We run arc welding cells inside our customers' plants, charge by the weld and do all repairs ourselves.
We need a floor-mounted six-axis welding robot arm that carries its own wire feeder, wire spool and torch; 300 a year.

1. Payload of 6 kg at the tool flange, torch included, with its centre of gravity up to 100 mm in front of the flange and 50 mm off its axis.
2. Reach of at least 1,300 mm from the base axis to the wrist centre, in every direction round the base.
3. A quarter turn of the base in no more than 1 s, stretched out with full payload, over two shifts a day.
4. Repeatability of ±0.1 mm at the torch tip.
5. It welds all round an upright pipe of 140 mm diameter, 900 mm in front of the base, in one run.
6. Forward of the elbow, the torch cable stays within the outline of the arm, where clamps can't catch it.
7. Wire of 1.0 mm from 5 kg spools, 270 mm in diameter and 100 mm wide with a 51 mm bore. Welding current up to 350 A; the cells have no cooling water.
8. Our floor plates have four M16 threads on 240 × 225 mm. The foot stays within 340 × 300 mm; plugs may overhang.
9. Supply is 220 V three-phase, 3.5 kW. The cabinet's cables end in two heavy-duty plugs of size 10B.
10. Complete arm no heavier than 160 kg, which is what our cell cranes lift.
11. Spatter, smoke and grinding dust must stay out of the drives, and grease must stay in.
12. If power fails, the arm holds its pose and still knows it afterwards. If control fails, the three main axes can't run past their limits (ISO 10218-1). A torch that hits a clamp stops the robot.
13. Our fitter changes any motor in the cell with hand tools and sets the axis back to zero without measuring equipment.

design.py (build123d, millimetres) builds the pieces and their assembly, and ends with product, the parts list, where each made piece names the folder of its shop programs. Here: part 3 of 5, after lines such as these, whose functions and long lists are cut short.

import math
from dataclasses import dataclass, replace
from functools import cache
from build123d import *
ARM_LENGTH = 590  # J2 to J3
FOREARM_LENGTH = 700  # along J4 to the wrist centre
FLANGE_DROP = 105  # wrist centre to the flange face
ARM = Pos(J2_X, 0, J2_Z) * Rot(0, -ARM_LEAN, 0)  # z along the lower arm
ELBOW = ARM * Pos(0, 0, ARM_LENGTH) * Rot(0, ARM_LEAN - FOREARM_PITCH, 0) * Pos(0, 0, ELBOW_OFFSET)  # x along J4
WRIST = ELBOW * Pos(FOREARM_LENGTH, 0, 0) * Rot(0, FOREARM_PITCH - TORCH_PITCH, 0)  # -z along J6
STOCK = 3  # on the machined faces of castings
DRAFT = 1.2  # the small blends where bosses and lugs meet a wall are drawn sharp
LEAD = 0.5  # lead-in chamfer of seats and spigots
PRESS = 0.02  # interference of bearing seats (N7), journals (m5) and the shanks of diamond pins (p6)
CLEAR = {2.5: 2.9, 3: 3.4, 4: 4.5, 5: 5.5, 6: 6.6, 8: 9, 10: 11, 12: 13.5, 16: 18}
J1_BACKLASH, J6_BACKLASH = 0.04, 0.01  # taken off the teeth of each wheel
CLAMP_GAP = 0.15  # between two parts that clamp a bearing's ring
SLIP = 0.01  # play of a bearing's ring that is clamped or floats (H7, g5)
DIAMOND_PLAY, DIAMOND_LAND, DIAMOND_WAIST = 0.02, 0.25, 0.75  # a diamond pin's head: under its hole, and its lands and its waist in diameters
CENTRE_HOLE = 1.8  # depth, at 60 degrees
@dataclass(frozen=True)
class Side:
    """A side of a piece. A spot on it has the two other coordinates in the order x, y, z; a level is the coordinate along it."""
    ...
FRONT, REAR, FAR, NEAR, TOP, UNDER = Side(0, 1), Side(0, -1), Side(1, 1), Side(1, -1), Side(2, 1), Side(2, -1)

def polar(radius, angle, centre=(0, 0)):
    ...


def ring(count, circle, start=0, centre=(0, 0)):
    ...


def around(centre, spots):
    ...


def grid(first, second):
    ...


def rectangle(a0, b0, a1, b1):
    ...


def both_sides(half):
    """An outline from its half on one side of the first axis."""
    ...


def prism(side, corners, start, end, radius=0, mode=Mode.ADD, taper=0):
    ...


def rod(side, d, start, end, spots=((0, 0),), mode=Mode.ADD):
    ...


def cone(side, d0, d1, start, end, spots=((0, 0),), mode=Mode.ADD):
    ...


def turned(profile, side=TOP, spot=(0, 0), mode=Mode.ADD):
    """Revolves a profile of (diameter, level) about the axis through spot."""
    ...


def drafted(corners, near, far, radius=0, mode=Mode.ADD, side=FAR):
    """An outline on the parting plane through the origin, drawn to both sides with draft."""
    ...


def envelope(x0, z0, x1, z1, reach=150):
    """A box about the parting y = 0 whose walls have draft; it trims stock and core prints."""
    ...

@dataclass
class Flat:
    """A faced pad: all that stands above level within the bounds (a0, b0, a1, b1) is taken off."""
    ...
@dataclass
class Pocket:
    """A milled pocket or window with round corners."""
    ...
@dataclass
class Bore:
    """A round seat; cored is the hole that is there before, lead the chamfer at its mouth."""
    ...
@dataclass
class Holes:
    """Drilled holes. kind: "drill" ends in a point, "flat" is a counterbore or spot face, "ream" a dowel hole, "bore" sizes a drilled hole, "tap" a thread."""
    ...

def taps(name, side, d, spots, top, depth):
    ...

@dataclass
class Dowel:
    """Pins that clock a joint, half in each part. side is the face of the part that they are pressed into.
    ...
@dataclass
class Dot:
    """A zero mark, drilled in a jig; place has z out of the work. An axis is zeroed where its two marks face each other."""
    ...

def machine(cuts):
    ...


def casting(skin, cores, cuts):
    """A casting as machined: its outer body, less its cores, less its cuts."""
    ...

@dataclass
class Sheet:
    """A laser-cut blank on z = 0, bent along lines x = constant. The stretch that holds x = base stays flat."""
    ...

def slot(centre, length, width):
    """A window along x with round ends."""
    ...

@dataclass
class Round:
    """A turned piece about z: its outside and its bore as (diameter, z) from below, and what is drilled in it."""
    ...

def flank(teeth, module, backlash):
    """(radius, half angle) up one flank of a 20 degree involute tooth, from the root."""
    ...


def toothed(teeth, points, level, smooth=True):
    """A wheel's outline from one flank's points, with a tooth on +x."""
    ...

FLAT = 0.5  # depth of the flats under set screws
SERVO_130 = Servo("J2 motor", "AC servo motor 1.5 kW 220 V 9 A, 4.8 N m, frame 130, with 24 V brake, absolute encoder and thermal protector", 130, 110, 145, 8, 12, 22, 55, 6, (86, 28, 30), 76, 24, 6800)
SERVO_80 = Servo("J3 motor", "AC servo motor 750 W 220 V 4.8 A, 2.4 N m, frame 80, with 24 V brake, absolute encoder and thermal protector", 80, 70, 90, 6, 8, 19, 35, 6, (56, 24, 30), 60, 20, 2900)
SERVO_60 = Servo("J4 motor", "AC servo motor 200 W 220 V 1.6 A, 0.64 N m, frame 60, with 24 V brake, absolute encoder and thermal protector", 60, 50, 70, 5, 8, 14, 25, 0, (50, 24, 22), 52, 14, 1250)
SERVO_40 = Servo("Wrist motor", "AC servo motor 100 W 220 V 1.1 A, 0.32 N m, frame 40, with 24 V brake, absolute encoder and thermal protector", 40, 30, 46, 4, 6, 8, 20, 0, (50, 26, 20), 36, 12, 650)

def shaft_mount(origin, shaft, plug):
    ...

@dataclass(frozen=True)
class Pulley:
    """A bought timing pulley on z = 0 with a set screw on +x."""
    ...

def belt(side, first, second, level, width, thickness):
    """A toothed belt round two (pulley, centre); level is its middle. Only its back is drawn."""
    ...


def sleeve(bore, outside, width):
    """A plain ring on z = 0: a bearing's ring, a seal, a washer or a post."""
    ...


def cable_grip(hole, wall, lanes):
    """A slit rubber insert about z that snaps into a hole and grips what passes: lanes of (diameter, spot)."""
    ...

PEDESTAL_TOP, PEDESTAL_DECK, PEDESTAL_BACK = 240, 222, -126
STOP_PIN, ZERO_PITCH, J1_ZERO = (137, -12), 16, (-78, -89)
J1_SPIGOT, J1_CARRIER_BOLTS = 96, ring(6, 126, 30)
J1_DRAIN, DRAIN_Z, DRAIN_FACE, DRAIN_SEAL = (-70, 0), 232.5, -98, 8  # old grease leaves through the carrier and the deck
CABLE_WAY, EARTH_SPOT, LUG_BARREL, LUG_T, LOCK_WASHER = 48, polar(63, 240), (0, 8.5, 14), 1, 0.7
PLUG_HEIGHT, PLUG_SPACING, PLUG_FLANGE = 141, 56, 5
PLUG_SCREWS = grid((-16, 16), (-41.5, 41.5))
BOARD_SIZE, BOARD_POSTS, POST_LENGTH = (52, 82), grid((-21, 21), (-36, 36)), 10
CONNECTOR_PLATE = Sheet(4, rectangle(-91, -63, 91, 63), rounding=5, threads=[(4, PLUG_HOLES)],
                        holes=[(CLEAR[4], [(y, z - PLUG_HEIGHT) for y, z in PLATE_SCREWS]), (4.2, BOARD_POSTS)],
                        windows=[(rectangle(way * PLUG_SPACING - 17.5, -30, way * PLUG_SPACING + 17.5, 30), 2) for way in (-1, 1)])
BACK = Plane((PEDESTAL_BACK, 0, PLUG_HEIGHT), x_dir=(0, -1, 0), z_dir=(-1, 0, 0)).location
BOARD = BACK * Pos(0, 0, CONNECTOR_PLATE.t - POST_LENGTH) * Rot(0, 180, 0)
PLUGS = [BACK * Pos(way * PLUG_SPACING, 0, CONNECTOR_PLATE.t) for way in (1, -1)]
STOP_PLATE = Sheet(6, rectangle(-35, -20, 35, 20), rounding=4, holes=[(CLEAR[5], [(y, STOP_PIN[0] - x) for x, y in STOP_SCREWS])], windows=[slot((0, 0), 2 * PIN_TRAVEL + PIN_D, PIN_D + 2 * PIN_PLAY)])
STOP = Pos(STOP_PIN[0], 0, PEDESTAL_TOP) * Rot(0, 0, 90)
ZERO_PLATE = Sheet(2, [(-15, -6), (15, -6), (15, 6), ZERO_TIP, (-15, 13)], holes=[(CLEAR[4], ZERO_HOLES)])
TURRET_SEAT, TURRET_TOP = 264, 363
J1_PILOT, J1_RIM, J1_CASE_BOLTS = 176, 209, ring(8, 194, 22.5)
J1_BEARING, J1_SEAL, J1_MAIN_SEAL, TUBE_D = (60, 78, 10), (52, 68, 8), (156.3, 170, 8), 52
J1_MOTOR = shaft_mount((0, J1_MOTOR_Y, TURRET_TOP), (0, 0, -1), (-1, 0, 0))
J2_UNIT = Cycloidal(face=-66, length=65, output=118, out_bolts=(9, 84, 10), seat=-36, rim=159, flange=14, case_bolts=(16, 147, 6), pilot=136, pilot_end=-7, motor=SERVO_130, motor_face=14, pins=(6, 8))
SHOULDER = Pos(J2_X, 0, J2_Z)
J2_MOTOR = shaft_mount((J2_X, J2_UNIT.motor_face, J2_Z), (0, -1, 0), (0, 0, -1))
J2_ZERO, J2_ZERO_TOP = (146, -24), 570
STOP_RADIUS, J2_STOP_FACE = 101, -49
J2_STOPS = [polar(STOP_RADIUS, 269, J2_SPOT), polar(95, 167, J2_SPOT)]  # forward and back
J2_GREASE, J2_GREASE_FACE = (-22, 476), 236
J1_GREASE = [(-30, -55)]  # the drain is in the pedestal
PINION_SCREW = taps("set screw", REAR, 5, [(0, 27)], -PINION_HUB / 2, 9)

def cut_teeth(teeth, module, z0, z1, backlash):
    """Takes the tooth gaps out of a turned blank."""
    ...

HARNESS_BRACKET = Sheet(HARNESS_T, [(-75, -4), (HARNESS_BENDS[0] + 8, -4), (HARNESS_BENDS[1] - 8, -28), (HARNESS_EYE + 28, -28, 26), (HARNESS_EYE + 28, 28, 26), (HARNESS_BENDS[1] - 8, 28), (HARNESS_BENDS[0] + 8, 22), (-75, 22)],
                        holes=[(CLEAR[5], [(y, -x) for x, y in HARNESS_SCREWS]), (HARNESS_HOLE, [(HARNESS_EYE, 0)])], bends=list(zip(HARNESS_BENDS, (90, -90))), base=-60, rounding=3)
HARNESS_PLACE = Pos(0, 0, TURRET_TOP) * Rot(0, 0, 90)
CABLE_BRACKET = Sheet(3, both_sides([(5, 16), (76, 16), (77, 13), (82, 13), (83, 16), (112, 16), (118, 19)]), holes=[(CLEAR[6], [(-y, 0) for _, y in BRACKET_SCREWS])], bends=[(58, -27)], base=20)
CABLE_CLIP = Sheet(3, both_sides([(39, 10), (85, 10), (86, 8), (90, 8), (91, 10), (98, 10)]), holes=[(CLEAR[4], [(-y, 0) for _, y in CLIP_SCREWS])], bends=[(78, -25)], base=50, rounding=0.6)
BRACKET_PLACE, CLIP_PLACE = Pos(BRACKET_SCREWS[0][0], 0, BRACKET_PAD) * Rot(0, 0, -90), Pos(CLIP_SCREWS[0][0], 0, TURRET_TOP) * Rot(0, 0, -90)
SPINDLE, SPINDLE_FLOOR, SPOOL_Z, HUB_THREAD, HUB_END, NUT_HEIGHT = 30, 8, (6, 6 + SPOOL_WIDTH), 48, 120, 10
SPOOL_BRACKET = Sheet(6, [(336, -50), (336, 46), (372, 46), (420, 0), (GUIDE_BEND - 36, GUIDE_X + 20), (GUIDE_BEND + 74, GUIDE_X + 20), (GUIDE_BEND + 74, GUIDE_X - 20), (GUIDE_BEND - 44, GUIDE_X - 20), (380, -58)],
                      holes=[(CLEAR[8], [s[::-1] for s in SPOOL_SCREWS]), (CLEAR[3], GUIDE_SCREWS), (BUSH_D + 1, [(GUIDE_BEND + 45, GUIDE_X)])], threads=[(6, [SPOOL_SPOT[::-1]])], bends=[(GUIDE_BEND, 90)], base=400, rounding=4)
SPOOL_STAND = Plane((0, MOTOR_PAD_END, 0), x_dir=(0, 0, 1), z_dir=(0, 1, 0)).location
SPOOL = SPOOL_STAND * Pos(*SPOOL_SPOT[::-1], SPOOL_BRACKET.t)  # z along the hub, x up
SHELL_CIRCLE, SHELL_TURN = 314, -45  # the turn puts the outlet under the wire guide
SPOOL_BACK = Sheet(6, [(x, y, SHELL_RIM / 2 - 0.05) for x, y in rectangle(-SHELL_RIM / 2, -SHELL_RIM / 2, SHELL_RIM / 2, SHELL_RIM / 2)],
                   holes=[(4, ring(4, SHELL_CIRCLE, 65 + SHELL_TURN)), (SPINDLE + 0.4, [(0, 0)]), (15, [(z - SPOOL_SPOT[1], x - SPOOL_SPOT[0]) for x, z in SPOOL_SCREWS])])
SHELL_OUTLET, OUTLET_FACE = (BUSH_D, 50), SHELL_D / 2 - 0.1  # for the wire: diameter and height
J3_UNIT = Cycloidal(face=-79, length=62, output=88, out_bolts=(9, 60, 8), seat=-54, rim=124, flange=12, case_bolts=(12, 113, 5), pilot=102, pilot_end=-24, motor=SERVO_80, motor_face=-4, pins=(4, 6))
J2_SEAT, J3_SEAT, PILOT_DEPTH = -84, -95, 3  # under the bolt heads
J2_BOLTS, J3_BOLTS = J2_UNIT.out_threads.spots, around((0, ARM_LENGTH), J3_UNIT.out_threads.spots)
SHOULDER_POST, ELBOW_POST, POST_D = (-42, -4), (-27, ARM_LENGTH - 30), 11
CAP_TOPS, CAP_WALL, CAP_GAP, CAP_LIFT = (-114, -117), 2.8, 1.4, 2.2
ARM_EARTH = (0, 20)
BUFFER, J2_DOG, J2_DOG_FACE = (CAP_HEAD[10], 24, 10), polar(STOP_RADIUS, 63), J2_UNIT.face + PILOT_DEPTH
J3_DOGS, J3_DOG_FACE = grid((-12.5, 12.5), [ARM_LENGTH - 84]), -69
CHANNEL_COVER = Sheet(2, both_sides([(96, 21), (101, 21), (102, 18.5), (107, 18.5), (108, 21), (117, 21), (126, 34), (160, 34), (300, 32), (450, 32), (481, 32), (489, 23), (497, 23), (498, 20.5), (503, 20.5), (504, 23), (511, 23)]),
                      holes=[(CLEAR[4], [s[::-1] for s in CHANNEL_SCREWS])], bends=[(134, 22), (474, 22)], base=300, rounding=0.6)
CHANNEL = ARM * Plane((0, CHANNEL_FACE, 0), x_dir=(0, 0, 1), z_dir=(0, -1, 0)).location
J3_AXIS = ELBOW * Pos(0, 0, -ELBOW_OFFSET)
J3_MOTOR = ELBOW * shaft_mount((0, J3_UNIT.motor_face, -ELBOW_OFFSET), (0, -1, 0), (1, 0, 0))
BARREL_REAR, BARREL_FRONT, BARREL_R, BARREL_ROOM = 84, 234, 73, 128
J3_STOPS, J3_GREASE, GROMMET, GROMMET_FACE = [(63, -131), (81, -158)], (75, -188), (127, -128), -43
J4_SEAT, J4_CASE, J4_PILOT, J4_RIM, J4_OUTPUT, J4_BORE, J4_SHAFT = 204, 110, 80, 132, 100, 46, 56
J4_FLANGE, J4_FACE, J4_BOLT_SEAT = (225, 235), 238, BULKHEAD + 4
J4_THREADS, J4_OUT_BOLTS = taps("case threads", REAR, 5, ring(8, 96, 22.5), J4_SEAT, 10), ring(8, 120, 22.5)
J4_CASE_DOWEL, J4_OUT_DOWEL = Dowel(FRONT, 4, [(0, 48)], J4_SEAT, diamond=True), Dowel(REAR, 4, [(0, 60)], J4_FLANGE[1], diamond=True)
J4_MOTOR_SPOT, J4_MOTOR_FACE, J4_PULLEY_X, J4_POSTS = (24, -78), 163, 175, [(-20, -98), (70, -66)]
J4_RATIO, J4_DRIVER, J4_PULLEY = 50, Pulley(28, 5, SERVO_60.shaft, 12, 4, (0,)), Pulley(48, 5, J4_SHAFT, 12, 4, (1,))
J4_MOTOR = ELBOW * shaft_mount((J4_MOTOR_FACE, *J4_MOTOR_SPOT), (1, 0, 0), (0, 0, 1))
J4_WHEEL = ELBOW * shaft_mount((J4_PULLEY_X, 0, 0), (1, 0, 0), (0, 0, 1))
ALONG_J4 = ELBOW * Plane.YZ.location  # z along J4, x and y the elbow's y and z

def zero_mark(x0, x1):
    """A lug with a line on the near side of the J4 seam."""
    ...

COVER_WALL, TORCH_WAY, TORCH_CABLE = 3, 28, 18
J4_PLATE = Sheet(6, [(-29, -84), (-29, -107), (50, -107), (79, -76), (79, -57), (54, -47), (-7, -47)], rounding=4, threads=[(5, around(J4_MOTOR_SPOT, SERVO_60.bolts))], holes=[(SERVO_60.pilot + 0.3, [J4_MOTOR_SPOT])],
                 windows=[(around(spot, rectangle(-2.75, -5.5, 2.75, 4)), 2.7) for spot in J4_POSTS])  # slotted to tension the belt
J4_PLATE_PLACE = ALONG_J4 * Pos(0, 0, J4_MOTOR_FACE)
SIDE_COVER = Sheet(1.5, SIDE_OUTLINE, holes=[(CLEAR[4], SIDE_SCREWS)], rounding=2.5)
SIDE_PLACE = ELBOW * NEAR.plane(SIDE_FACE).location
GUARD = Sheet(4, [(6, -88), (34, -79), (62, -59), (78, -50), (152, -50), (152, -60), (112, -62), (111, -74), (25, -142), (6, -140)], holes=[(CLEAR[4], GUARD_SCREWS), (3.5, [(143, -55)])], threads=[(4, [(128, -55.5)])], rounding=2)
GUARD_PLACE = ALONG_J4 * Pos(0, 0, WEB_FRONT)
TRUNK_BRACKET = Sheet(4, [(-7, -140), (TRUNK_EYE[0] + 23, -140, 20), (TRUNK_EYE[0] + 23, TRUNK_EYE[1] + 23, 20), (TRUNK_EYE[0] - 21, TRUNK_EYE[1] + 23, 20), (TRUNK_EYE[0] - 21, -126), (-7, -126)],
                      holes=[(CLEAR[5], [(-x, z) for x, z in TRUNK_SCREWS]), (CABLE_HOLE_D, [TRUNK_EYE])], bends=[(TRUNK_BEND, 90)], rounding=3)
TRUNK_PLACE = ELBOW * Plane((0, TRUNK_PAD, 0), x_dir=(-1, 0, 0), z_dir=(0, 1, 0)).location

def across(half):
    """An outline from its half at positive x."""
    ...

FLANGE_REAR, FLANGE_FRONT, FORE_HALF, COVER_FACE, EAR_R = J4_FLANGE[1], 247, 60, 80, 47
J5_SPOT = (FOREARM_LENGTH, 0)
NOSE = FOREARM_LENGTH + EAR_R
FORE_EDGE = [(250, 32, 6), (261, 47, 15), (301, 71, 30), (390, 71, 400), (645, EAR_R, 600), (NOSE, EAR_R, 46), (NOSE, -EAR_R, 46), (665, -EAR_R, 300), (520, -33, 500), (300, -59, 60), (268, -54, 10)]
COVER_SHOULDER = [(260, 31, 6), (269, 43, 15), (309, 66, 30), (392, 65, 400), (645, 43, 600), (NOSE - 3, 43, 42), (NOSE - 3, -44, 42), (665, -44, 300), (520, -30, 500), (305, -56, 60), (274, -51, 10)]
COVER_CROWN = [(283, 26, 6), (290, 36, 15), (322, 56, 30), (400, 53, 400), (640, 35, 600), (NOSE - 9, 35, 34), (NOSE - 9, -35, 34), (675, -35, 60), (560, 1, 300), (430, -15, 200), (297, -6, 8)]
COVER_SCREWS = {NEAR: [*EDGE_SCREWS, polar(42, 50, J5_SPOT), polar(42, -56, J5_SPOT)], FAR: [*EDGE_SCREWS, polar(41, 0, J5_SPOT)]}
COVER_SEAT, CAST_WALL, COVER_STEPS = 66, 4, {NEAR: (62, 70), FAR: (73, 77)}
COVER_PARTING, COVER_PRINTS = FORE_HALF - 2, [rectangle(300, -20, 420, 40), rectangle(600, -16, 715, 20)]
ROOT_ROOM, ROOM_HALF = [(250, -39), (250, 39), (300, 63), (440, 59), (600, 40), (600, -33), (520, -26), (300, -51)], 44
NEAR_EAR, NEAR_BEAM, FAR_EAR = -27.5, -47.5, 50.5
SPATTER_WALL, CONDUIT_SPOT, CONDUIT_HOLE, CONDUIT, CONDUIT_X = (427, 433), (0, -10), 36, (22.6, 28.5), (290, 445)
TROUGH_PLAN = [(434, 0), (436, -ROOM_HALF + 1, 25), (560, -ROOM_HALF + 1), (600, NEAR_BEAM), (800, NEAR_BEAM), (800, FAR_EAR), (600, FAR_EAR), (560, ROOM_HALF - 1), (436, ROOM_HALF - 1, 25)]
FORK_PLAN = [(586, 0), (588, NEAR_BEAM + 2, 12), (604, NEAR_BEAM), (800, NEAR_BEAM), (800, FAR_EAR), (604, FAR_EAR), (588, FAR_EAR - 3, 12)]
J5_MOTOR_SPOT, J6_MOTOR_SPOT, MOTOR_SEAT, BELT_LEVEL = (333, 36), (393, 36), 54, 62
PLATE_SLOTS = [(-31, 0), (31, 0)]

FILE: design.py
J5_SEAT, J5_CASE, J5_OUTPUT, J5_FACE, J5_RATIO = -41, 72, 57, -24, 80
J5_CASE_BOLTS = ring(8, 65, 22.5)
J5_THREADS = taps("output threads", FAR, 4, [polar(24, 45 * k) for k in range(5)], J5_FACE, 9)
J5_CASE_DOWEL, J5_OUT_DOWEL = Dowel(NEAR, 3, [(32.5, 0)], J5_SEAT, diamond=True), Dowel(NEAR, 3, [polar(24, 67.5)], J5_FACE, diamond=True)
EAR_BEARING = (50, 65, 7)
J5_PULLEY, J6_DRIVER, J6_PULLEY = Pulley(24, 3, 8, 9, 3), Pulley(18, 3, 8, 9, 3), Pulley(64, 3, 8, 9, 4, ())
J5_MOTOR = ELBOW * shaft_mount((J5_MOTOR_SPOT[0], -MOTOR_SEAT, J5_MOTOR_SPOT[1]), (0, -1, 0), (0, 0, -1))
J6_MOTOR = ELBOW * shaft_mount((J6_MOTOR_SPOT[0], MOTOR_SEAT, J6_MOTOR_SPOT[1]), (0, 1, 0), (0, 0, -1))
ON_SHAFT = Pos(0, 0, BELT_LEVEL - MOTOR_SEAT)
J5_AXIS = ELBOW * Pos(FOREARM_LENGTH, 0, 0)
J5_WHEEL = J5_AXIS * NEAR.plane(-BELT_LEVEL).location


def side_cuts(side, motor):
    """The joint face of a cover, and a wrist motor's bay under it."""
    face, seat = side.sign * FORE_HALF, side.sign * MOTOR_SEAT
    return [
        Flat("cover face", side, face, (FLANGE_FRONT + 2, -80, NOSE + 10, 80), shoulder=True),
        Pocket("motor plate seat", side, around(motor, rectangle(-41, -22, 41, 22)), 4.5, face, seat),
        Pocket("motor window", side, around(motor, rectangle(-23, -30, 23, 21.5)), 4.5, face, side.sign * (ROOM_HALF - 1)),
        taps("motor plate threads", side, 4, around(motor, PLATE_SLOTS), seat, 12),
        taps("cover threads", side, 4, COVER_SCREWS[side], face, 12),
    ]


FOREARM_CUTS = [
    *side_cuts(NEAR, J5_MOTOR_SPOT),
    Bore("J5 reducer seat", NEAR, J5_CASE, -FORE_HALF, J5_SEAT, J5_SPOT),
    Bore("J5 output way", NEAR, J5_OUTPUT + 1, J5_SEAT, NEAR_EAR + 1, J5_SPOT, lead=0, fit=False),
    taps("J5 reducer threads", NEAR, 3, around(J5_SPOT, J5_CASE_BOLTS), J5_SEAT, 6),
    J5_CASE_DOWEL.holes(J5_SPOT),
    *side_cuts(FAR, J6_MOTOR_SPOT),
    Bore("bearing seat", FAR, EAR_BEARING[1] + SLIP, FORE_HALF, FAR_EAR - 1, J5_SPOT),  # no shoulder: the outer ring floats, and the reducer alone locates the wrist
    Flat("J4 face", REAR, FLANGE_REAR, (-85, -85, 85, 85)),
    Bore("J4 pilot", REAR, J4_OUTPUT, FLANGE_REAR, J4_FACE, cored=36),
    Bore("cable way", REAR, 42, J4_FACE, ROOT_ROOM[0][0] + 1, cored=36, lead=0, fit=False),
    taps("J4 threads", REAR, 5, J4_OUT_BOLTS, FLANGE_REAR, 11.5),
    J4_OUT_DOWEL.holes(),
    Dot(FRONT.plane(NOSE + 0.7, (NEAR_EAR - 4.5, 0)).location),  # faces the wrist's with J5 at a right angle
]


def grown(corners, amount):
    """An outline, clockwise in x and z, moved outward by amount."""
    out = []
    for before, (x, z, r), after in zip([corners[-1], *corners], corners, [*corners[1:], corners[0]]):
        a, b = Vector(x - before[0], z - before[1]).normalized(), Vector(after[0] - x, after[1] - z).normalized()
        shift = Vector(-a.Y - b.Y, a.X + b.X) * amount / (1 + a.dot(b))
        out.append((x + shift.X, z + shift.Y, max(r - amount * math.copysign(1, a.cross(b).Z), 1)))
    return out


@cache
def forearm_skin():
    rough = FORE_HALF + 2.5
    with BuildPart() as flange:
        rod(FRONT, 2 * BARREL_R, FLANGE_REAR - 8, FLANGE_FRONT + 3)
        zero_mark(FLANGE_REAR - 5, FLANGE_FRONT + 1)
        add(envelope(FLANGE_REAR - 4, -100, FLANGE_FRONT + 1.3, 100), mode=Mode.INTERSECT)
    with BuildPart() as blend:
        turned([(0, FLANGE_FRONT - 2), (2 * BARREL_R - 3, FLANGE_FRONT - 2), (126, FLANGE_FRONT + 14), (112, FLANGE_FRONT + 38), (92, FLANGE_FRONT + 62), (0, FLANGE_FRONT + 62)], FRONT)
        prism(FAR, rectangle(200, -90, 350, 90), -rough + 0.3, rough - 0.3, mode=Mode.INTERSECT)
    with BuildPart() as part:
        loft([FAR.face(FORE_EDGE, -rough), FAR.face(grown(FORE_EDGE, 1.4), 0), FAR.face(FORE_EDGE, rough)], ruled=True)
        add(blend.part)
        add(flange.part)
    return part.part


@cache
def forearm_core():
    """The fork, the trough of the torch cable and the motors' room."""
    with BuildPart() as part:
        prism(TOP, FORK_PLAN, -90, 0)
        prism(TOP, TROUGH_PLAN, 0, 110)
        prism(FAR, ROOT_ROOM, -ROOM_HALF, ROOM_HALF, 5)
        prism(FRONT, rectangle(-FORE_HALF, -70, FORE_HALF, 70), *SPATTER_WALL, mode=Mode.SUBTRACT)
        rod(FRONT, CONDUIT_HOLE, SPATTER_WALL[0] - 2, SPATTER_WALL[1] + 2, [CONDUIT_SPOT])
        rod(FRONT, 36, 190, 260)
        rod(FAR, 2 * EAR_R - 2, -FORE_HALF, NEAR_EAR, [J5_SPOT], Mode.SUBTRACT)
        add(envelope(200, -80, 785, 100), mode=Mode.INTERSECT)
    return part.part


def make_forearm():
    return casting(forearm_skin(), forearm_core(), FOREARM_CUTS)


def make_conduit():
    """Corrugated, NW 23; drawn smooth."""
    return sleeve(*CONDUIT, CONDUIT_X[1] - CONDUIT_X[0])


CONDUIT_RING = 10  # its width


def make_conduit_ring():
    """Closes the conduit's front end; the torch cable turns and slides in it."""
    return sleeve(TORCH_CABLE, CONDUIT[0] + 0.2, CONDUIT_RING)


def make_conduit_grommet():
    return cable_grip(CONDUIT_HOLE, SPATTER_WALL[1] - SPATTER_WALL[0], [(CONDUIT[1] - 0.3, (0, 0))])


def cover_cuts(side):
    inner = Side(1, -side.sign)
    return [
        Flat("joint face", inner, side.sign * FORE_HALF, (240, -80, NOSE + 10, 80)),
        Holes("screw holes", inner, CLEAR[4], COVER_SCREWS[side], side.sign * FORE_HALF, 12),
        Holes("screw seats", side, 8, COVER_SCREWS[side], side.sign * COVER_FACE, COVER_FACE - COVER_SEAT, "flat"),
    ]


def cover_loft(side, *levels):
    loft([FAR.face(corners, side.sign * y) for corners, y in levels], ruled=True)


def cover_skin(side):
    wall, middle = COVER_STEPS[side]
    with BuildPart() as part:
        cover_loft(side, (grown(FORE_EDGE, (wall - COVER_PARTING) / 40), COVER_PARTING), (FORE_EDGE, wall), (COVER_SHOULDER, middle), (COVER_CROWN, COVER_FACE))
    return part.part


def cover_core(side):
    """The room for a belt, open toward the forearm, and the core's two prints."""
    with BuildPart() as part:
        cover_loft(side, (grown(FORE_EDGE, -CAST_WALL - 1.5), COVER_PARTING), (grown(COVER_SHOULDER, -CAST_WALL - 1), min(COVER_STEPS[side][1] - 3, 72)), (grown(COVER_CROWN, -1), COVER_FACE - CAST_WALL))
        cone(FAR, 13, 15, side.sign * (COVER_PARTING - 1), side.sign * COVER_FACE, COVER_SCREWS[side], Mode.SUBTRACT)
        for outline in COVER_PRINTS:
            prism(FAR, outline, side.sign * COVER_PARTING, side.sign * (COVER_PARTING - 25), 8, taper=3 * DRAFT)
    return part.part


def make_j5_cover():
    return casting(cover_skin(NEAR), cover_core(NEAR), cover_cuts(NEAR))


def make_j6_cover():
    return casting(cover_skin(FAR), cover_core(FAR), cover_cuts(FAR))


WRIST_PLATE = Sheet(4, rectangle(-38.5, -21, 38.5, 21), rounding=5, holes=[(SERVO_40.pilot + 0.3, [(0, 0)])], threads=[(4, SERVO_40.bolts[::2])], windows=[slot(spot, 7.5, CLEAR[4]) for spot in PLATE_SLOTS])
PLATE_TURN = Rot(0, 0, 90)


def make_wrist_motor_plate():
    return WRIST_PLATE.part()


def make_j5_case():
    with BuildPart() as part:
        turned([(8.1, -52), (J5_CASE - 0.03, -52), (J5_CASE - 0.03, J5_SEAT - LEAD), (J5_CASE - 1, J5_SEAT), (J5_OUTPUT + 0.1, J5_SEAT), (J5_OUTPUT + 0.1, -49), (8.1, -49)], FAR)
        rod(FAR, CLEAR[3], -52, J5_SEAT, J5_CASE_BOLTS, Mode.SUBTRACT)
        J5_CASE_DOWEL.mate()
    return part.part


def make_j5_output():
    with BuildPart() as part:
        turned([(42, -48.8), (J5_OUTPUT - 0.03, -48.8), (J5_OUTPUT - 0.03, J5_FACE - LEAD), (J5_OUTPUT - 1, J5_FACE), (0, J5_FACE), (0, -38), (42, -38)], FAR)
        J5_THREADS.cut()
        J5_OUT_DOWEL.mate()
    return part.part


def make_j5_wave_generator():
    end = -BELT_LEVEL - J5_PULLEY.width - 1
    with BuildPart() as part:
        turned([(0, end), (7, end), (8, end + LEAD), (8, -48.7), (41.6, -48.7), (41.6, -38.3), (0, -38.3)], FAR)
        prism(FRONT, rectangle(end, -5, -BELT_LEVEL, 5), 4 - FLAT, 5, mode=Mode.SUBTRACT)
    return part.part


def make_j5_belt():
    return belt(FAR, (J5_PULLEY, J5_MOTOR_SPOT), (J5_PULLEY, J5_SPOT), -BELT_LEVEL - J5_PULLEY.width / 2, 6, 1.3)


def make_j6_belt():
    return belt(FAR, (J6_DRIVER, J6_MOTOR_SPOT), (J6_PULLEY, J5_SPOT), BELT_LEVEL + J6_PULLEY.width / 2, 6, 1.3)


# ---------------------------------------------------------------- wrist
J6_MODULE, J6_PINION_TEETH, J6_GEAR_TEETH, BEVEL_MODULE, BEVEL_TEETH = 0.8, 16, 68, 1, (16, 24)
J6_OFFSET = J6_MODULE * (J6_PINION_TEETH + J6_GEAR_TEETH) / 2
J6_TEETH_Z, J6_BEARING, SMALL_BEARING, LAY_BEARING, CABLE_BORE = (-68, -58), (60, 76, 8), (8, 19, 6), (10, 22, 6), 40

WRIST_NEAR, WRIST_FAR, WRIST_DECK, WRIST_FLOOR, WRIST_SEAT = -26, 49, -51, -85, -19.5
WRIST_PLAN = [(48, -22, 6), (48, 22, 6), (24, WRIST_FAR, 30), (-24, WRIST_FAR, 30), (-48, 22, 6), (-48, -22, 6), (-24, -46, 30), (24, -46, 30)]
WRIST_SECTION = [(-46.5, WRIST_FLOOR - STOCK), (WRIST_FAR + 2.5, WRIST_FLOOR - STOCK), (WRIST_FAR + 2.5, 40), (17.5, 40), (17.5, WRIST_DECK, 3), (-17.5, WRIST_DECK, 3), (-17.5, 40), (WRIST_NEAR - 2.5, 40), (WRIST_NEAR - 2.5, WRIST_DECK), (-46.5, WRIST_DECK - 1, 2)]
CHEEK_PROFILE = across([(49, -95), (49, -60), (40, 6, 40), (22, 31, 22)])[:4] + [(0, 33)] + across([(49, -95), (49, -60), (40, 6, 40), (22, 31, 22)])[4:]
POST_PROFILE = [(49, -95), (49, WRIST_DECK - 2), (32, -46, 4), (20, -38, 6), (19.5, 19.4, 19), (-19.5, 19.4, 19), (-20, -38, 6), (-32, -46, 4), (-49, WRIST_DECK - 2), (-49, -95)]
RING_SCREWS, RING_DEPTH, RING_SINK, FLANGE_NECK = ring(8, 87, 22.5), 10, 2, 79
# The layshaft's cartridge is eccentric: two set screws on one flat turn it until the spur pair runs without play, and lock it
CARTRIDGE, CARTRIDGE_Z, ECCENTRIC, CARTRIDGE_FLAT, FLAT_Z = 28, (-56.5, -20.5), 0.3, 11.6, -32
CARTRIDGE_SPOT, CARTRIDGE_SCREWS = (ECCENTRIC, J6_OFFSET), grid((J6_OFFSET - 5.5, J6_OFFSET + 5.5), [FLAT_Z])
# Two shims (DIN 988), picked at assembly, set the bevel pair: one on the cartridge's shoulder, one behind the pinion
GEAR_SHIM, PINION_SHIM = (20, CARTRIDGE - 0.1, 0.5), (SMALL_BEARING[0] + 0.05, 14, 0.3)
LAY_SEATS = (CARTRIDGE_Z[0] + 1, CARTRIDGE_Z[1] - LAY_BEARING[2])
RING_DOWELS = Dowel(UNDER, 4, ring(2, 87, 135), WRIST_FLOOR)  # one round, one diamond
WRIST_PORTS = [((0, -66), -46.5), ((J6_OFFSET, 1), -18.5)]  # grease for the spur and the bevel pair: spot and seat
TRUNNION_SCREWS, TRUNNION_SPIGOT, TRUNNION_END = [(0, 15.5), (-15, -8), (15, -8)], 23, 61.5
SPIGOT_END, SMALL_WIDTH, SMALL_SHOULDER = WRIST_FAR - 1.5, SMALL_BEARING[2], 16
WRIST_SEAL, LINER_NECK = (34, 1.5), 34.7  # the O-ring that keeps spatter out of the gears

WRIST_CUTS = [
    Flat("bearing face", UNDER, WRIST_FLOOR, (-55, -55, 55, 55)),
    Bore("gear room", UNDER, 70, WRIST_FLOOR, J6_TEETH_Z[1] + 1, lead=0, fit=False),
    Bore("cable way", UNDER, 35, J6_TEETH_Z[1] + 1, WRIST_DECK + 4, lead=0, fit=False),
    Bore("seal seat", UNDER, LINER_NECK + 1.7 * WRIST_SEAL[1], J6_TEETH_Z[1] + 1, J6_TEETH_Z[1] + 3, cored=35, lead=0),
    Holes("cartridge way", UNDER, CARTRIDGE - 0.5, [CARTRIDGE_SPOT], WRIST_FLOOR, CARTRIDGE_Z[1] + GEAR_SHIM[2] - WRIST_FLOOR, "flat"),
    Holes("bevel room", UNDER, 25.5, [(0, J6_OFFSET)], WRIST_FLOOR, 95, "flat"),
    Holes("cartridge seat", UNDER, CARTRIDGE, [CARTRIDGE_SPOT], WRIST_FLOOR, CARTRIDGE_Z[1] + GEAR_SHIM[2] - WRIST_FLOOR, "bore"),
    RING_DOWELS.holes(),
    taps("ring threads", UNDER, 4, RING_SCREWS, WRIST_FLOOR, 9.5),
    Flat("trunnion face", FAR, WRIST_FAR, (-55, -95, 55, 25)),
    Bore("pinion way", FAR, 18.5, WRIST_FAR, J6_OFFSET + 6, lead=0, fit=False),
    Bore("trunnion seat", FAR, TRUNNION_SPIGOT, WRIST_FAR, SPIGOT_END - 0.1, lead=0.3),
    Holes("J5 bolt seats", FAR, 7.5, J5_THREADS.spots, WRIST_SEAT + 3, 3, "flat"),
    taps("trunnion threads", FAR, 3, TRUNNION_SCREWS, WRIST_FAR, 6.5),
    Pocket("cheek face", NEAR, rectangle(-60, WRIST_DECK + 1, 60, 44), 6.5, WRIST_NEAR - 4, WRIST_NEAR),
    Bore("J5 pilot", NEAR, J5_OUTPUT, WRIST_NEAR, J5_FACE),
    Holes("J5 bolt holes", NEAR, CLEAR[4], J5_THREADS.spots, J5_FACE, 6),
    replace(J5_OUT_DOWEL.holes(), depth=7.5),
    taps("cartridge screws", FRONT, 4, CARTRIDGE_SCREWS, 21, 10),
    *(cut for spot, seat in WRIST_PORTS for cut in (Holes("grease plug seat", REAR, 12, [spot], seat - 3, 3, "flat"), taps("grease port", REAR, 6, [spot], seat, 14.5))),
    Dot(FRONT.plane(40.6, (WRIST_NEAR + 4, 0)).location),
]


@cache
def wrist_casting():
    with BuildPart() as sides:
        prism(FAR, CHEEK_PROFILE, -60, 0)
        prism(FAR, POST_PROFILE, 17, 60)
        prism(FAR, rectangle(-55, -95, 55, WRIST_DECK + 5), 0, 17)
    with BuildPart() as part:
        drafted(WRIST_SECTION, -52, 52, side=FRONT)
        prism(TOP, [(x, y + 4 * (y == WRIST_FAR) - 2 * (y == -46), r) for x, y, r in WRIST_PLAN], -95, 45, mode=Mode.INTERSECT)
        add(sides.part, mode=Mode.INTERSECT)
    return part.part


def make_wrist_body():
    with BuildPart() as part:
        add(wrist_casting())
        machine(WRIST_CUTS)
    return part.part


RING_FLOOR, RING_TOP = WRIST_FLOOR - RING_DEPTH, WRIST_FLOOR - CLAMP_GAP  # the ring draws the bearing's outer ring against the wrist body
BEARING_FLOOR = WRIST_FLOOR - J6_BEARING[2]
RING_CUTS = [
    Bore("bearing seat", TOP, J6_BEARING[1] + SLIP, RING_TOP, BEARING_FLOOR, cored=J6_BEARING[1] - 9),
    Bore("lip", TOP, J6_BEARING[1] - 5, BEARING_FLOOR, RING_FLOOR - 1.2, cored=J6_BEARING[1] - 9, lead=0, fit=False),
    Holes("screw holes", TOP, CLEAR[4], RING_SCREWS, WRIST_FLOOR, RING_DEPTH + 0.5),
    Holes("dowel holes", TOP, RING_DOWELS.d, RING_DOWELS.spots, RING_TOP, RING_DEPTH + 1.5, "ream"),
    Holes("screw seats", UNDER, 7.5, RING_SCREWS, RING_FLOOR, RING_SINK, "flat"),
    Dot(FRONT.plane(WRIST_PLAN[0][0], (0, RING_FLOOR + 4)).location),
]
GEAR_SCREWS, TOOL_SCREWS, FLANGE_D = ring(6, 50, 45), ring(6, 72, 15), 84  # the hollow tool flange: 6 x M4 and a dowel on 72
GEAR_TIP, J6_PINION_TIP, GEAR_END = J6_MODULE * (J6_GEAR_TEETH + 2), J6_MODULE * (J6_PINION_TEETH + 2), BEARING_FLOOR + 2
TOOL_DOWEL, GEAR_DOWEL, FLANGE_END = Dowel(UNDER, 4, [polar(36, 45)], -FLANGE_DROP), Dowel(UNDER, 3, [polar(25, 135)], GEAR_END), GEAR_END - CLAMP_GAP
GEAR_JOURNAL, PINION_JOURNAL, SMALL_SEAT = J6_BEARING[0] - SLIP, LAY_BEARING[0] + PRESS / 4, SMALL_BEARING[1] - PRESS / 2
LINER_COLLAR = (CABLE_BORE + 3, GEAR_END + 2)
GEAR_NECK = (50, WRIST_FLOOR + 3, J6_TEETH_Z[0])  # the hob's run-out
J6_GEAR = Round([(J6_BEARING[0] - 1, GEAR_END), (GEAR_JOURNAL, GEAR_END + LEAD), (GEAR_JOURNAL, WRIST_FLOOR), (64, WRIST_FLOOR), (64, GEAR_NECK[1]), (GEAR_TIP, GEAR_NECK[1]), (GEAR_TIP, J6_TEETH_Z[1])],
                [(LINER_COLLAR[0], GEAR_END), LINER_COLLAR, (CABLE_BORE, LINER_COLLAR[1]), (CABLE_BORE, J6_TEETH_Z[1] - 1), (CABLE_BORE + 2, J6_TEETH_Z[1])], [taps("flange threads", UNDER, 3, GEAR_SCREWS, GEAR_END, 5.5), GEAR_DOWEL.holes()])
WRIST_LINER = Round([(LINER_COLLAR[0] - 0.2, GEAR_END), (LINER_COLLAR[0] - 0.2, LINER_COLLAR[1]), (CABLE_BORE - 0.2, LINER_COLLAR[1]), (CABLE_BORE - 0.2, J6_TEETH_Z[1] + 0.7), (LINER_NECK, J6_TEETH_Z[1] + 0.7), (LINER_NECK, WRIST_DECK), (LINER_NECK - 1, WRIST_DECK + 1)],
                    [(33, GEAR_END), (31, GEAR_END + 1), (31, WRIST_DECK + 0.5), (32, WRIST_DECK + 1)])  # keeps the torch cable off the gear
TOOL_FLANGE = Round([(FLANGE_D - 2, -FLANGE_DROP), (FLANGE_D, 1 - FLANGE_DROP), (FLANGE_D, RING_FLOOR - 3), (FLANGE_NECK, RING_FLOOR - 3), (FLANGE_NECK, RING_FLOOR - 1), (64, RING_FLOOR - 1), (64, BEARING_FLOOR), (J6_BEARING[0] - 0.03, BEARING_FLOOR), (J6_BEARING[0] - 0.03, FLANGE_END - LEAD), (J6_BEARING[0] - 1, FLANGE_END)],
                    [(CABLE_BORE + 1, -FLANGE_DROP), (CABLE_BORE, LEAD - FLANGE_DROP), (CABLE_BORE, FLANGE_END - LEAD), (CABLE_BORE + 1, FLANGE_END)],
                    [Holes("screw holes", UNDER, CLEAR[3], GEAR_SCREWS, -FLANGE_DROP, 15), Holes("screw seats", UNDER, 6, GEAR_SCREWS, -FLANGE_DROP, 6, "flat"),
                     taps("tool threads", UNDER, 4, TOOL_SCREWS, -FLANGE_DROP, 11), replace(TOOL_DOWEL.holes(), depth=10),
                     Holes("gear dowel hole", TOP, GEAR_DOWEL.d, GEAR_DOWEL.spots, FLANGE_END, GEAR_DOWEL.length / 2 + 0.5, "ream"), Dot(FRONT.plane(FLANGE_D / 2, (0, 4 - FLANGE_DROP)).location)])
SHAFT_TOP, BEVEL_PIN, BEVEL_PIN_Z, BEVEL_HUB = -9, (2.5, 16), -15.5, 16
PINION_FACE = (J6_TEETH_Z[0], LAY_SEATS[0])  # its teeth run up to the lower bearing
J6_PINION = Round([(J6_PINION_TIP, PINION_FACE[0]), (J6_PINION_TIP, PINION_FACE[1]), (PINION_JOURNAL, PINION_FACE[1]), (PINION_JOURNAL, SHAFT_TOP - LEAD), (LAY_BEARING[0] - 1, SHAFT_TOP)],
                  cuts=[Holes("pin hole", FRONT, BEVEL_PIN[0], [(0, BEVEL_PIN_Z)], 5.2, 11, "ream")])
CARTRIDGE_SLEEVE = Round([(CARTRIDGE - 1, CARTRIDGE_Z[0]), (CARTRIDGE - 0.03, CARTRIDGE_Z[0] + LEAD), (CARTRIDGE - 0.03, CARTRIDGE_Z[1] - 0.3), (CARTRIDGE - 0.6, CARTRIDGE_Z[1])], [(19, z) for z in CARTRIDGE_Z],
                         [Bore("bearing seat", TOP, LAY_BEARING[1] - PRESS / 2, CARTRIDGE_Z[1], LAY_SEATS[0], (-ECCENTRIC, 0), cored=19, lead=0.3),
                          Pocket("flat", FRONT, rectangle(-16, FLAT_Z - 4, 16, FLAT_Z + 4), 2.7, CARTRIDGE / 2, CARTRIDGE_FLAT)])
SPACER_Z = (LAY_SEATS[0] + LAY_BEARING[2], LAY_SEATS[1])
BEARING_SPACER = Round([(LAY_BEARING[1] - 0.1, z) for z in SPACER_Z], [(18.5, z) for z in SPACER_Z])
TRUNNION_SPOTS, TRUNNION_LIP = [(x, -z) for x, z in TRUNNION_SCREWS], SPIGOT_END + 2 * SMALL_WIDTH  # the lip takes the bevel pinion's thrust
TRUNNION = Round([(TRUNNION_SPIGOT - 0.6, SPIGOT_END), (TRUNNION_SPIGOT - 0.05, SPIGOT_END + 0.3), (TRUNNION_SPIGOT - 0.05, WRIST_FAR), (EAR_BEARING[0] - 1, WRIST_FAR), (EAR_BEARING[0] + PRESS, WRIST_FAR + LEAD), (EAR_BEARING[0] + PRESS, FORE_HALF), (54, FORE_HALF), (54, TRUNNION_END)],
                 [(SMALL_SEAT + 0.6, SPIGOT_END), (SMALL_SEAT, SPIGOT_END + 0.3), (SMALL_SEAT, TRUNNION_LIP), (SMALL_SHOULDER, TRUNNION_LIP), (SMALL_SHOULDER, TRUNNION_END)],
                 [Holes("screw holes", TOP, CLEAR[3], TRUNNION_SPOTS, TRUNNION_END, 13), Holes("screw seats", TOP, 6, TRUNNION_SPOTS, TRUNNION_END, 5.5, "flat"), Holes("spanner holes", UNDER, 2.5, ring(8, 45, 0), WRIST_FAR, 3)])
ACROSS_WRIST = WRIST * FAR.plane().location  # z along J5, toward the far ear
LAYSHAFT = WRIST * Pos(0, J6_OFFSET, 0)


def make_bearing_ring():
    with BuildPart() as part:
        prism(TOP, WRIST_PLAN, RING_FLOOR, RING_TOP)
        machine(RING_CUTS)
    return part.part


def make_j6_gear():
    with BuildPart() as part:
        J6_GEAR.turn()
        turned([(GEAR_NECK[0], GEAR_NECK[1]), (70, GEAR_NECK[1]), (70, GEAR_NECK[2]), (GEAR_NECK[0], GEAR_NECK[2])], mode=Mode.SUBTRACT)
        cut_teeth(J6_GEAR_TEETH, J6_MODULE, *J6_TEETH_Z, J6_BACKLASH)
        machine(J6_GEAR.cuts)
    return part.part


def make_j6_pinion():
    with BuildPart() as part:
        J6_PINION.turn()
        cut_teeth(J6_PINION_TEETH, J6_MODULE, *PINION_FACE, J6_BACKLASH)
        machine(J6_PINION.cuts)
        cone(TOP, 2 * CENTRE_HOLE * math.tan(math.pi / 6), 0, SHAFT_TOP, SHAFT_TOP - CENTRE_HOLE, mode=Mode.SUBTRACT)
    return part.part


def make_wrist_liner():
    return WRIST_LINER.part()


def make_tool_flange():
    return TOOL_FLANGE.part()


def make_cartridge_sleeve():
    return CARTRIDGE_SLEEVE.part()


def make_bearing_spacer():
    return BEARING_SPACER.part()


def make_trunnion():
    return TRUNNION.part()


def bevel_teeth(teeth, mate, way):
    """Bevel teeth about z with their apex at the origin; they lie toward way. The spiral is drawn straight."""
    angle, distance = math.atan2(teeth, mate), BEVEL_MODULE * math.hypot(teeth, mate) / 2
    virtual = teeth / math.cos(angle)
    rays = [(angle + math.atan((r - BEVEL_MODULE * virtual / 2) / distance), a / math.cos(angle)) for r, a in flank(virtual, BEVEL_MODULE, 1.5 * J6_BACKLASH)]
    on = lambda reach, tilt: (2 * reach * math.sin(tilt) / math.cos(tilt - angle), way * reach * math.cos(tilt) / math.cos(tilt - angle))
    toe, heel = ([on(reach, tilt) for tilt in (rays[0][0] - 0.03, rays[-1][0] + 0.03)] for reach in (2 * distance / 3, distance))
    with BuildPart() as part:
        loft([toothed(teeth, [(h * math.tan(tilt), a) for tilt, a in rays], way * h, False) for h in (2, distance)], ruled=True)
        turned([(0, toe[0][1]), toe[0], toe[1], heel[1], heel[0], (0, heel[0][1])], mode=Mode.INTERSECT)
    return part.part


def make_bevel_pinion():
    """With its shaft, about the J5 axis; z from the apex."""
    shoulder, end, d = SPIGOT_END - PINION_SHIM[2] - J6_OFFSET, BELT_LEVEL + J6_PULLEY.width + 1 - J6_OFFSET, SMALL_BEARING[0]
    with BuildPart() as part:
        add(bevel_teeth(*BEVEL_TEETH, 1))
        turned([(0, 12), (d + 3, 12), (d + 3, shoulder), (d, shoulder), (d, end - LEAD), (d - 1, end), (0, end)])
        prism(FRONT, rectangle(-d, BELT_LEVEL - J6_OFFSET, d, end), d / 2 - FLAT, d, mode=Mode.SUBTRACT)
    return part.part


def make_bevel_gear():
    with BuildPart() as part:
        add(bevel_teeth(*BEVEL_TEETH[::-1], -1), rotation=(0, 0, BEVEL_PHASE))
        turned([(0, -8.5), (20, -8.5), (20, -10), (BEVEL_HUB, -11), (BEVEL_HUB, CARTRIDGE_Z[1] + 0.7), (13, CARTRIDGE_Z[1] + 0.7), (13, CARTRIDGE_Z[1]), (0, CARTRIDGE_Z[1])])
        rod(TOP, LAY_BEARING[0], CARTRIDGE_Z[1], 0, mode=Mode.SUBTRACT)
        rod(FRONT, BEVEL_PIN[0], -BEVEL_HUB, BEVEL_HUB, [(0, BEVEL_PIN_Z)], Mode.SUBTRACT)
    return part.part


# Turns that put a tooth into a gap.
J1_GEAR_TURN, BEVEL_PINION_TURN, J6_PINION_TURN = 180, 90, 180 / J6_PINION_TEETH
BEVEL_PHASE = 90 - J6_PINION_TURN - 180 / BEVEL_TEETH[1]

# ---------------------------------------------------------------- torch
ADAPTER_END, SENSOR_SCREW_Z, SENSOR_D, SENSOR_END, HOLDER_END = -125, -117.5, 101, -160, -240
COLLAR_D, COLLAR_END = 96, -110  # the adapter's collar covers the live sensor's rim: 11 mm of creepage to the flange
SENSOR_DOWEL, SWIVEL_Z = Dowel(UNDER, 4, [polar(36, 225)], ADAPTER_END), (-140, -112)
NECK_D, NECK_BEND, NECK_ANGLE, NECK_RADIUS, NECK_LENGTH, NOZZLE_START = 17, -298, 22, 70, 145, 87
TORCH_ADAPTER = Round([(FLANGE_D - 2, ADAPTER_END), (FLANGE_D, ADAPTER_END + 1), (FLANGE_D, COLLAR_END), (COLLAR_D, COLLAR_END), (COLLAR_D, -FLANGE_DROP), (CABLE_BORE - 0.05, -FLANGE_DROP), (CABLE_BORE - 0.05, 2.5 - FLANGE_DROP), (CABLE_BORE - 1, 3 - FLANGE_DROP)],
                      [(33, ADAPTER_END), (32, ADAPTER_END + LEAD), (32, 2.5 - FLANGE_DROP), (33, 3 - FLANGE_DROP)],
                      [Holes("screw holes", UNDER, CLEAR[4], TOOL_SCREWS, ADAPTER_END, 21), Holes("screw seats", UNDER, 7.5, TOOL_SCREWS, ADAPTER_END, 12, "flat"),
                       Holes("flange dowel hole", UNDER, TOOL_DOWEL.d, TOOL_DOWEL.spots, ADAPTER_END, 21, "ream"), SENSOR_DOWEL.holes(),
                       *(taps("sensor threads", side, 5, [(0, SENSOR_SCREW_Z)], side.sign * FLANGE_D / 2, 14.5) for side in (FRONT, FAR, REAR, NEAR))])  # insulates the torch
NOZZLE = Pos(0, 0, NECK_BEND) * Rot(0, NECK_ANGLE, 0)  # -z along the nozzle


def make_torch_adapter():
    return TORCH_ADAPTER.part()


def make_shock_sensor():
    with BuildPart() as part:
        turned([(FLANGE_D + 0.04, COLLAR_END - 0.2), (SENSOR_D - 3, COLLAR_END - 0.2), (SENSOR_D, COLLAR_END - 1.5), (SENSOR_D, -123), (96, -124), (96, -149), (94, -150), (94, SENSOR_END), (6, SENSOR_END), (6, SWIVEL_Z[0]), (26, SWIVEL_Z[0]), (26, ADAPTER_END), (FLANGE_D + 0.04, ADAPTER_END)])
        SENSOR_DOWEL.mate()
        for side in (FRONT, FAR, REAR, NEAR):
            machine([Flat("flat", side, side.sign * 48.2, (-20, -124, 20, COLLAR_END)), Holes("screw", side, CLEAR[5], [(0, SENSOR_SCREW_Z)], side.sign * 51, 10), Holes("seat", side, 9, [(0, SENSOR_SCREW_Z)], side.sign * 51, 6, "flat")])
    return part.part


def make_torch_swivel():
    """The torch cable ends in it: wire, gas, current and the sensor's pair pass it while J6 turns."""
    return sleeve(6, 25.9, SWIVEL_Z[1] - SWIVEL_Z[0])


def make_torch_holder():
    with BuildPart() as part:
        with BuildSketch(Plane.XZ):
            with BuildLine():
                Polyline((42, -178), (44, -171), (45, -170), (45, SENSOR_END), (3, SENSOR_END), (3, -215), (NECK_D / 2, -215), (NECK_D / 2, HOLDER_END), (14, HOLDER_END), (21.5, -230), (21.5, -204), (28, -204), (29.5, -200))
                RadiusArc((29.5, -200), (42, -178), 36)
            make_face()
        revolve(axis=Axis.Z)
        rod(NEAR, 5, -22, -17, [(0, -228)], Mode.SUBTRACT)
    return part.part


def make_torch_neck():
    with BuildPart() as part:
        with BuildLine() as path:
            FilletPolyline((0, 0, -215), (0, 0, NECK_BEND), (NOZZLE * Pos(0, 0, 28 - NECK_LENGTH)).position, radius=NECK_RADIUS)
        with BuildSketch(Plane.XY.offset(-215)):
            Circle(NECK_D / 2)
            Circle(3, mode=Mode.SUBTRACT)
        sweep(path=path.wire())
    return part.part


def make_gas_nozzle():
    with BuildPart() as part:
        turned([(NECK_D, -NOZZLE_START), (21, -NOZZLE_START), (21, -NOZZLE_START - 21), (20, -NOZZLE_START - 22), (19, -NECK_LENGTH), (15, -NECK_LENGTH), (NECK_D, 28 - NECK_LENGTH)])
    return part.part


def make_contact_tip():
    with BuildPart() as part:
        turned([(6, 28 - NECK_LENGTH), (9, 28 - NECK_LENGTH), (8, 4 - NECK_LENGTH), (4, -1 - NECK_LENGTH), (1.3, -1 - NECK_LENGTH), (1.3, 18 - NECK_LENGTH), (6, 21 - NECK_LENGTH)])
        for side in (FRONT, FAR):  # the gas leaves here
            rod(side, 3, -5, 5, [(0, 24 - NECK_LENGTH)], Mode.SUBTRACT)
    return part.part


def make_insert():
    with BuildPart() as part:
        turned([(3, -6), (4, -6), (4, 0), (3, 0)])
    return part.part


def make_standoff():
    return sleeve(3, 4.2, POST_LENGTH)


def make_lip_seal():
    bore, outside, width = J1_SEAL
    with BuildPart() as part:
        turned([(bore + 1, 1), (bore + 4, 1), (bore + 4, width - 2), (outside - 4, width - 2), (outside - 4, 0), (outside + 0.25, 0), (outside + 0.25, width), (bore + 2, width), (bore - 0.8, 2.5)])
    return part.part


@cache
def dowel(d, length):
    with BuildPart() as part:
        turned([(0, 0), (0.8 * d, 0), (d, d / 10), (d, length - d / 10), (0.8 * d, length), (0, length)])
    return part.part


@cache
def diamond_pin(d, length):
    """A round shank (p6) that presses into a reamed hole, and a head that is relieved to two lands on y."""
    shank, head, land, waist = d + PRESS, d - DIAMOND_PLAY, DIAMOND_LAND * d, DIAMOND_WAIST * d
    reach = math.sqrt(head ** 2 - land ** 2) / 2
    with BuildPart() as part:
        turned([(0, 0), (0.8 * d, 0), (shank, d / 10), (shank, length / 2), (head, length / 2), (head, length - d / 10), (0.8 * d, length), (0, length)])
        for way in (-1, 1):
            prism(TOP, both_sides([(way * waist / 2, 0), (way * land / 2, reach), (way * d, reach)]), length / 2, length, mode=Mode.SUBTRACT)
    return part.part


def make_earth_lug():
    """A ring terminal, its barrel bent away from the work."""
    with BuildPart() as part:
        rod(TOP, 12, 0, LUG_T)
        prism(TOP, rectangle(-2, 0, 2, LUG_BARREL[1]), 0, LUG_T)
        rod(TOP, 4, 0, LUG_BARREL[2], [LUG_BARREL[:2]])
        rod(TOP, 6.4, 0, LUG_T, mode=Mode.SUBTRACT)
    return part.part


def make_toothed_washer():
    """DIN 6798 A for M6, pressed flat."""
    with BuildPart() as part:
        rod(TOP, 11, 0, LOCK_WASHER)
        with PolarLocations(5.5, 12):
            Box(3, 0.5, 2 * LOCK_WASHER, mode=Mode.SUBTRACT)
        rod(TOP, 6.4, 0, LOCK_WASHER, mode=Mode.SUBTRACT)
    return part.part


def make_bevel_pin():
    """A coiled spring pin, drawn as a tube at its free diameter."""
    d, length = BEVEL_PIN[0] + 0.1, BEVEL_PIN[1]
    with BuildPart() as part:
        turned([(1, 0), (d - 0.3, 0), (d, 0.7), (d, length - 0.7), (d - 0.3, length), (1, length)])
    return part.part


# ---------------------------------------------------------------- screws
def on(places, seats):
    """Seats given in a piece's own frame, for each of its places."""
    return [place * seat for place in (places if isinstance(places, list) else [places]) for seat in seats]


def through(sheet, group=0, under=False):
    """The seats of the screws through one group of a sheet's holes."""
    return sheet.seats(sheet.holes[group][1], under)


def motor_screws(places, servo, every=1):
    return on(places, UNDER.seats(servo.bolts[::every], -servo.flange))


def input_screw(place, unit):
    return on(place, REAR.seats(unit.set_thread.spots, -unit.motor.shaft / 2 - 5))


ZERO_PLACES = [Pos(*J1_ZERO, PEDESTAL_TOP), Pos(*J2_ZERO, J2_ZERO_TOP) * Rot(0, 0, 180)]
EARTHS = [UNDER.plane(PEDESTAL_DECK, EARTH_SPOT).location, ARM * NEAR.plane(J2_SEAT, ARM_EARTH).location]
HUB = SPOOL * Pos(0, 0, SPOOL_BACK.t)
SHELL_PLACE = HUB * Rot(0, 0, SHELL_TURN)
EYELET_PLACE = SHELL_PLACE * FRONT.plane(OUTLET_FACE, (0, SHELL_OUTLET[1])).location
DOG_SEATS = on(ARM, FAR.seats([J2_DOG], J2_DOG_FACE) + FAR.seats(J3_DOGS, J3_DOG_FACE))
CONDUIT_AXIS = ALONG_J4 * Pos(*CONDUIT_SPOT)
GROMMET_PLACE = ELBOW * Pos(GROMMET[0], 0, GROMMET[1])
J4_DRIVER_PLACE = J4_MOTOR * Pos(0, 0, J4_PULLEY_X - J4_MOTOR_FACE)
WRIST_PLATES = [motor * PLATE_TURN for motor in (J5_MOTOR, J6_MOTOR)]
J6_INPUT = ACROSS_WRIST * Rot(0, 0, BEVEL_PINION_TURN)
J6_WHEEL = J6_INPUT * Pos(0, 0, BELT_LEVEL)
J6_SHAFT = LAYSHAFT * Rot(0, 0, J6_PINION_TURN)
CARTRIDGE_PLACE = WRIST * Pos(*CARTRIDGE_SPOT)
SENSOR_SEATS = [side.plane(side.sign * 45, (0, SENSOR_SCREW_Z)).location for side in (FRONT, FAR, REAR, NEAR)]
STANDARDS = {"Cap": "ISO4762", "Grease": "ISO7380", "Drain": "ISO7380", "Countersunk": "ISO10642", "Set": "ISO4026"}
FASTENERS = {  # by what they hold: the screw, and where each head bears
    "connector plate": ("Cap screw M4x10", on(BACK, through(CONNECTOR_PLATE))),
    "connectors": ("Cap screw M4x10", on(PLUGS, TOP.seats(PLUG_SCREWS, PLUG_FLANGE))),
    "board": ("Cap screw M3x6", on(BOARD, TOP.seats(BOARD_POSTS, 1.6))),
    "earth": ("Cap screw M6x12", [EARTHS[0] * Pos(0, 0, LUG_T + LOCK_WASHER)]),
    "stop plate": ("Cap screw M5x16", on(STOP, through(STOP_PLATE))),
    "J1 drain": ("Drain plug M6x10", REAR.seats([(0, DRAIN_Z)], DRAIN_FACE)),
    "J1 zero": ("Cap screw M4x8", on(ZERO_PLACES[0], through(ZERO_PLATE))),
    "J1 carrier": ("Cap screw M12x35", UNDER.seats(J1_CARRIER_BOLTS, PEDESTAL_DECK)),
    "J1 case": ("Cap screw M8x25", UNDER.seats(J1_CASE_BOLTS, TURRET_SEAT - 12)),
    "J1 motor": ("Cap screw M8x25", motor_screws(J1_MOTOR, SERVO_130)),
    "J1 pinion": ("Set screw M5x5", on(J1_MOTOR, REAR.seats(PINION_SCREW.spots, -SERVO_130.shaft / 2 - 5))),
    "J1 grease": ("Drain plug M6x10", TOP.seats(J1_GREASE, TURRET_TOP)),
    "cable bracket": ("Cap screw M6x10", on(BRACKET_PLACE, through(CABLE_BRACKET))),
    "cable clip": ("Cap screw M4x8", on(CLIP_PLACE, through(CABLE_CLIP))),
    "harness bracket": ("Cap screw M5x12", on(HARNESS_PLACE, through(HARNESS_BRACKET))),
    "J2 zero": ("Cap screw M4x8", on(ZERO_PLACES[1], through(ZERO_PLATE))),
    "J2 case": ("Cap screw M6x25", on(SHOULDER, NEAR.seats(J2_UNIT.case_spots, J2_UNIT.seat - J2_UNIT.flange))),
    "J2 motor": ("Cap screw M8x25", motor_screws(J2_MOTOR, SERVO_130)),
    "J2 input": ("Set screw M5x5", input_screw(J2_MOTOR, J2_UNIT)),
    "J2 stops": ("Cap screw M12x20", NEAR.seats(J2_STOPS, J2_STOP_FACE)),
    "J2 grease": ("Grease plug M6x10", FRONT.seats([J2_GREASE], J2_GREASE_FACE)),
    "spool bracket": ("Cap screw M8x16", on(SPOOL_STAND, through(SPOOL_BRACKET))),
    "wire guide": ("Cap screw M3x12", on(SPOOL_STAND, through(SPOOL_BRACKET, 1))),
    "spool hub": ("Cap screw M6x20", on(HUB, TOP.seats([(0, 0)], SPINDLE_FLOOR))),
    "dogs": ("Cap screw M10x16", DOG_SEATS),
    "arm earth": ("Cap screw M6x10", [EARTHS[1] * Pos(0, 0, LUG_T + LOCK_WASHER)]),
    "J2 output": ("Cap screw M10x35", on(ARM, NEAR.seats(J2_BOLTS, J2_SEAT))),
    "J3 output": ("Cap screw M8x30", on(ARM, NEAR.seats(J3_BOLTS, J3_SEAT))),
    "drains": ("Drain plug M6x10", on(ARM, NEAR.seats([(0, 0)], J2_SEAT) + NEAR.seats([(0, ARM_LENGTH)], J3_SEAT))),
    "shoulder cap": ("Countersunk screw M5x40", on(ARM, NEAR.seats([SHOULDER_POST], CAP_TOPS[0]))),
    "elbow cap": ("Countersunk screw M5x30", on(ARM, NEAR.seats([ELBOW_POST], CAP_TOPS[1]))),
    "channel cover": ("Cap screw M4x8", on(CHANNEL, through(CHANNEL_COVER))),
    "J3 case": ("Cap screw M5x20", on(J3_AXIS, NEAR.seats(J3_UNIT.case_spots, J3_UNIT.seat - J3_UNIT.flange))),

    "J3 motor": ("Cap screw M6x16", motor_screws(J3_MOTOR, SERVO_80)),
    "J3 input": ("Set screw M5x5", input_screw(J3_MOTOR, J3_UNIT)),
    "J3 stops": ("Cap screw M12x20", on(ELBOW, NEAR.seats(J3_STOPS, J3_UNIT.seat))),
    "J3 grease": ("Grease plug M6x10", on(ELBOW, NEAR.seats([J3_GREASE], J3_UNIT.seat))),
    "trunk bracket": ("Cap screw M5x12", on(TRUNK_PLACE, through(TRUNK_BRACKET))),
    "J4 case": ("Cap screw M5x20", on(ELBOW, REAR.seats(J4_THREADS.spots, J4_BOLT_SEAT))),
    "J4 motor": ("Cap screw M5x16", motor_screws(J4_MOTOR, SERVO_60)),
    "J4 motor plate": ("Cap screw M5x12", on(J4_PLATE_PLACE, J4_PLATE.seats(J4_POSTS, under=True))),
    "J4 driver": ("Set screw M4x4", [J4_DRIVER_PLACE * J4_DRIVER.screw_seat]),
    "J4 pulley": ("Set screw M4x4", [J4_WHEEL * J4_PULLEY.screw_seat]),
    "side cover": ("Cap screw M4x8", on(SIDE_PLACE, through(SIDE_COVER))),
    "front guard": ("Cap screw M4x10", on(GUARD_PLACE, through(GUARD) + GUARD.seats(GUARD.threads[0][1]))),  # the last takes the tie of the user's lines
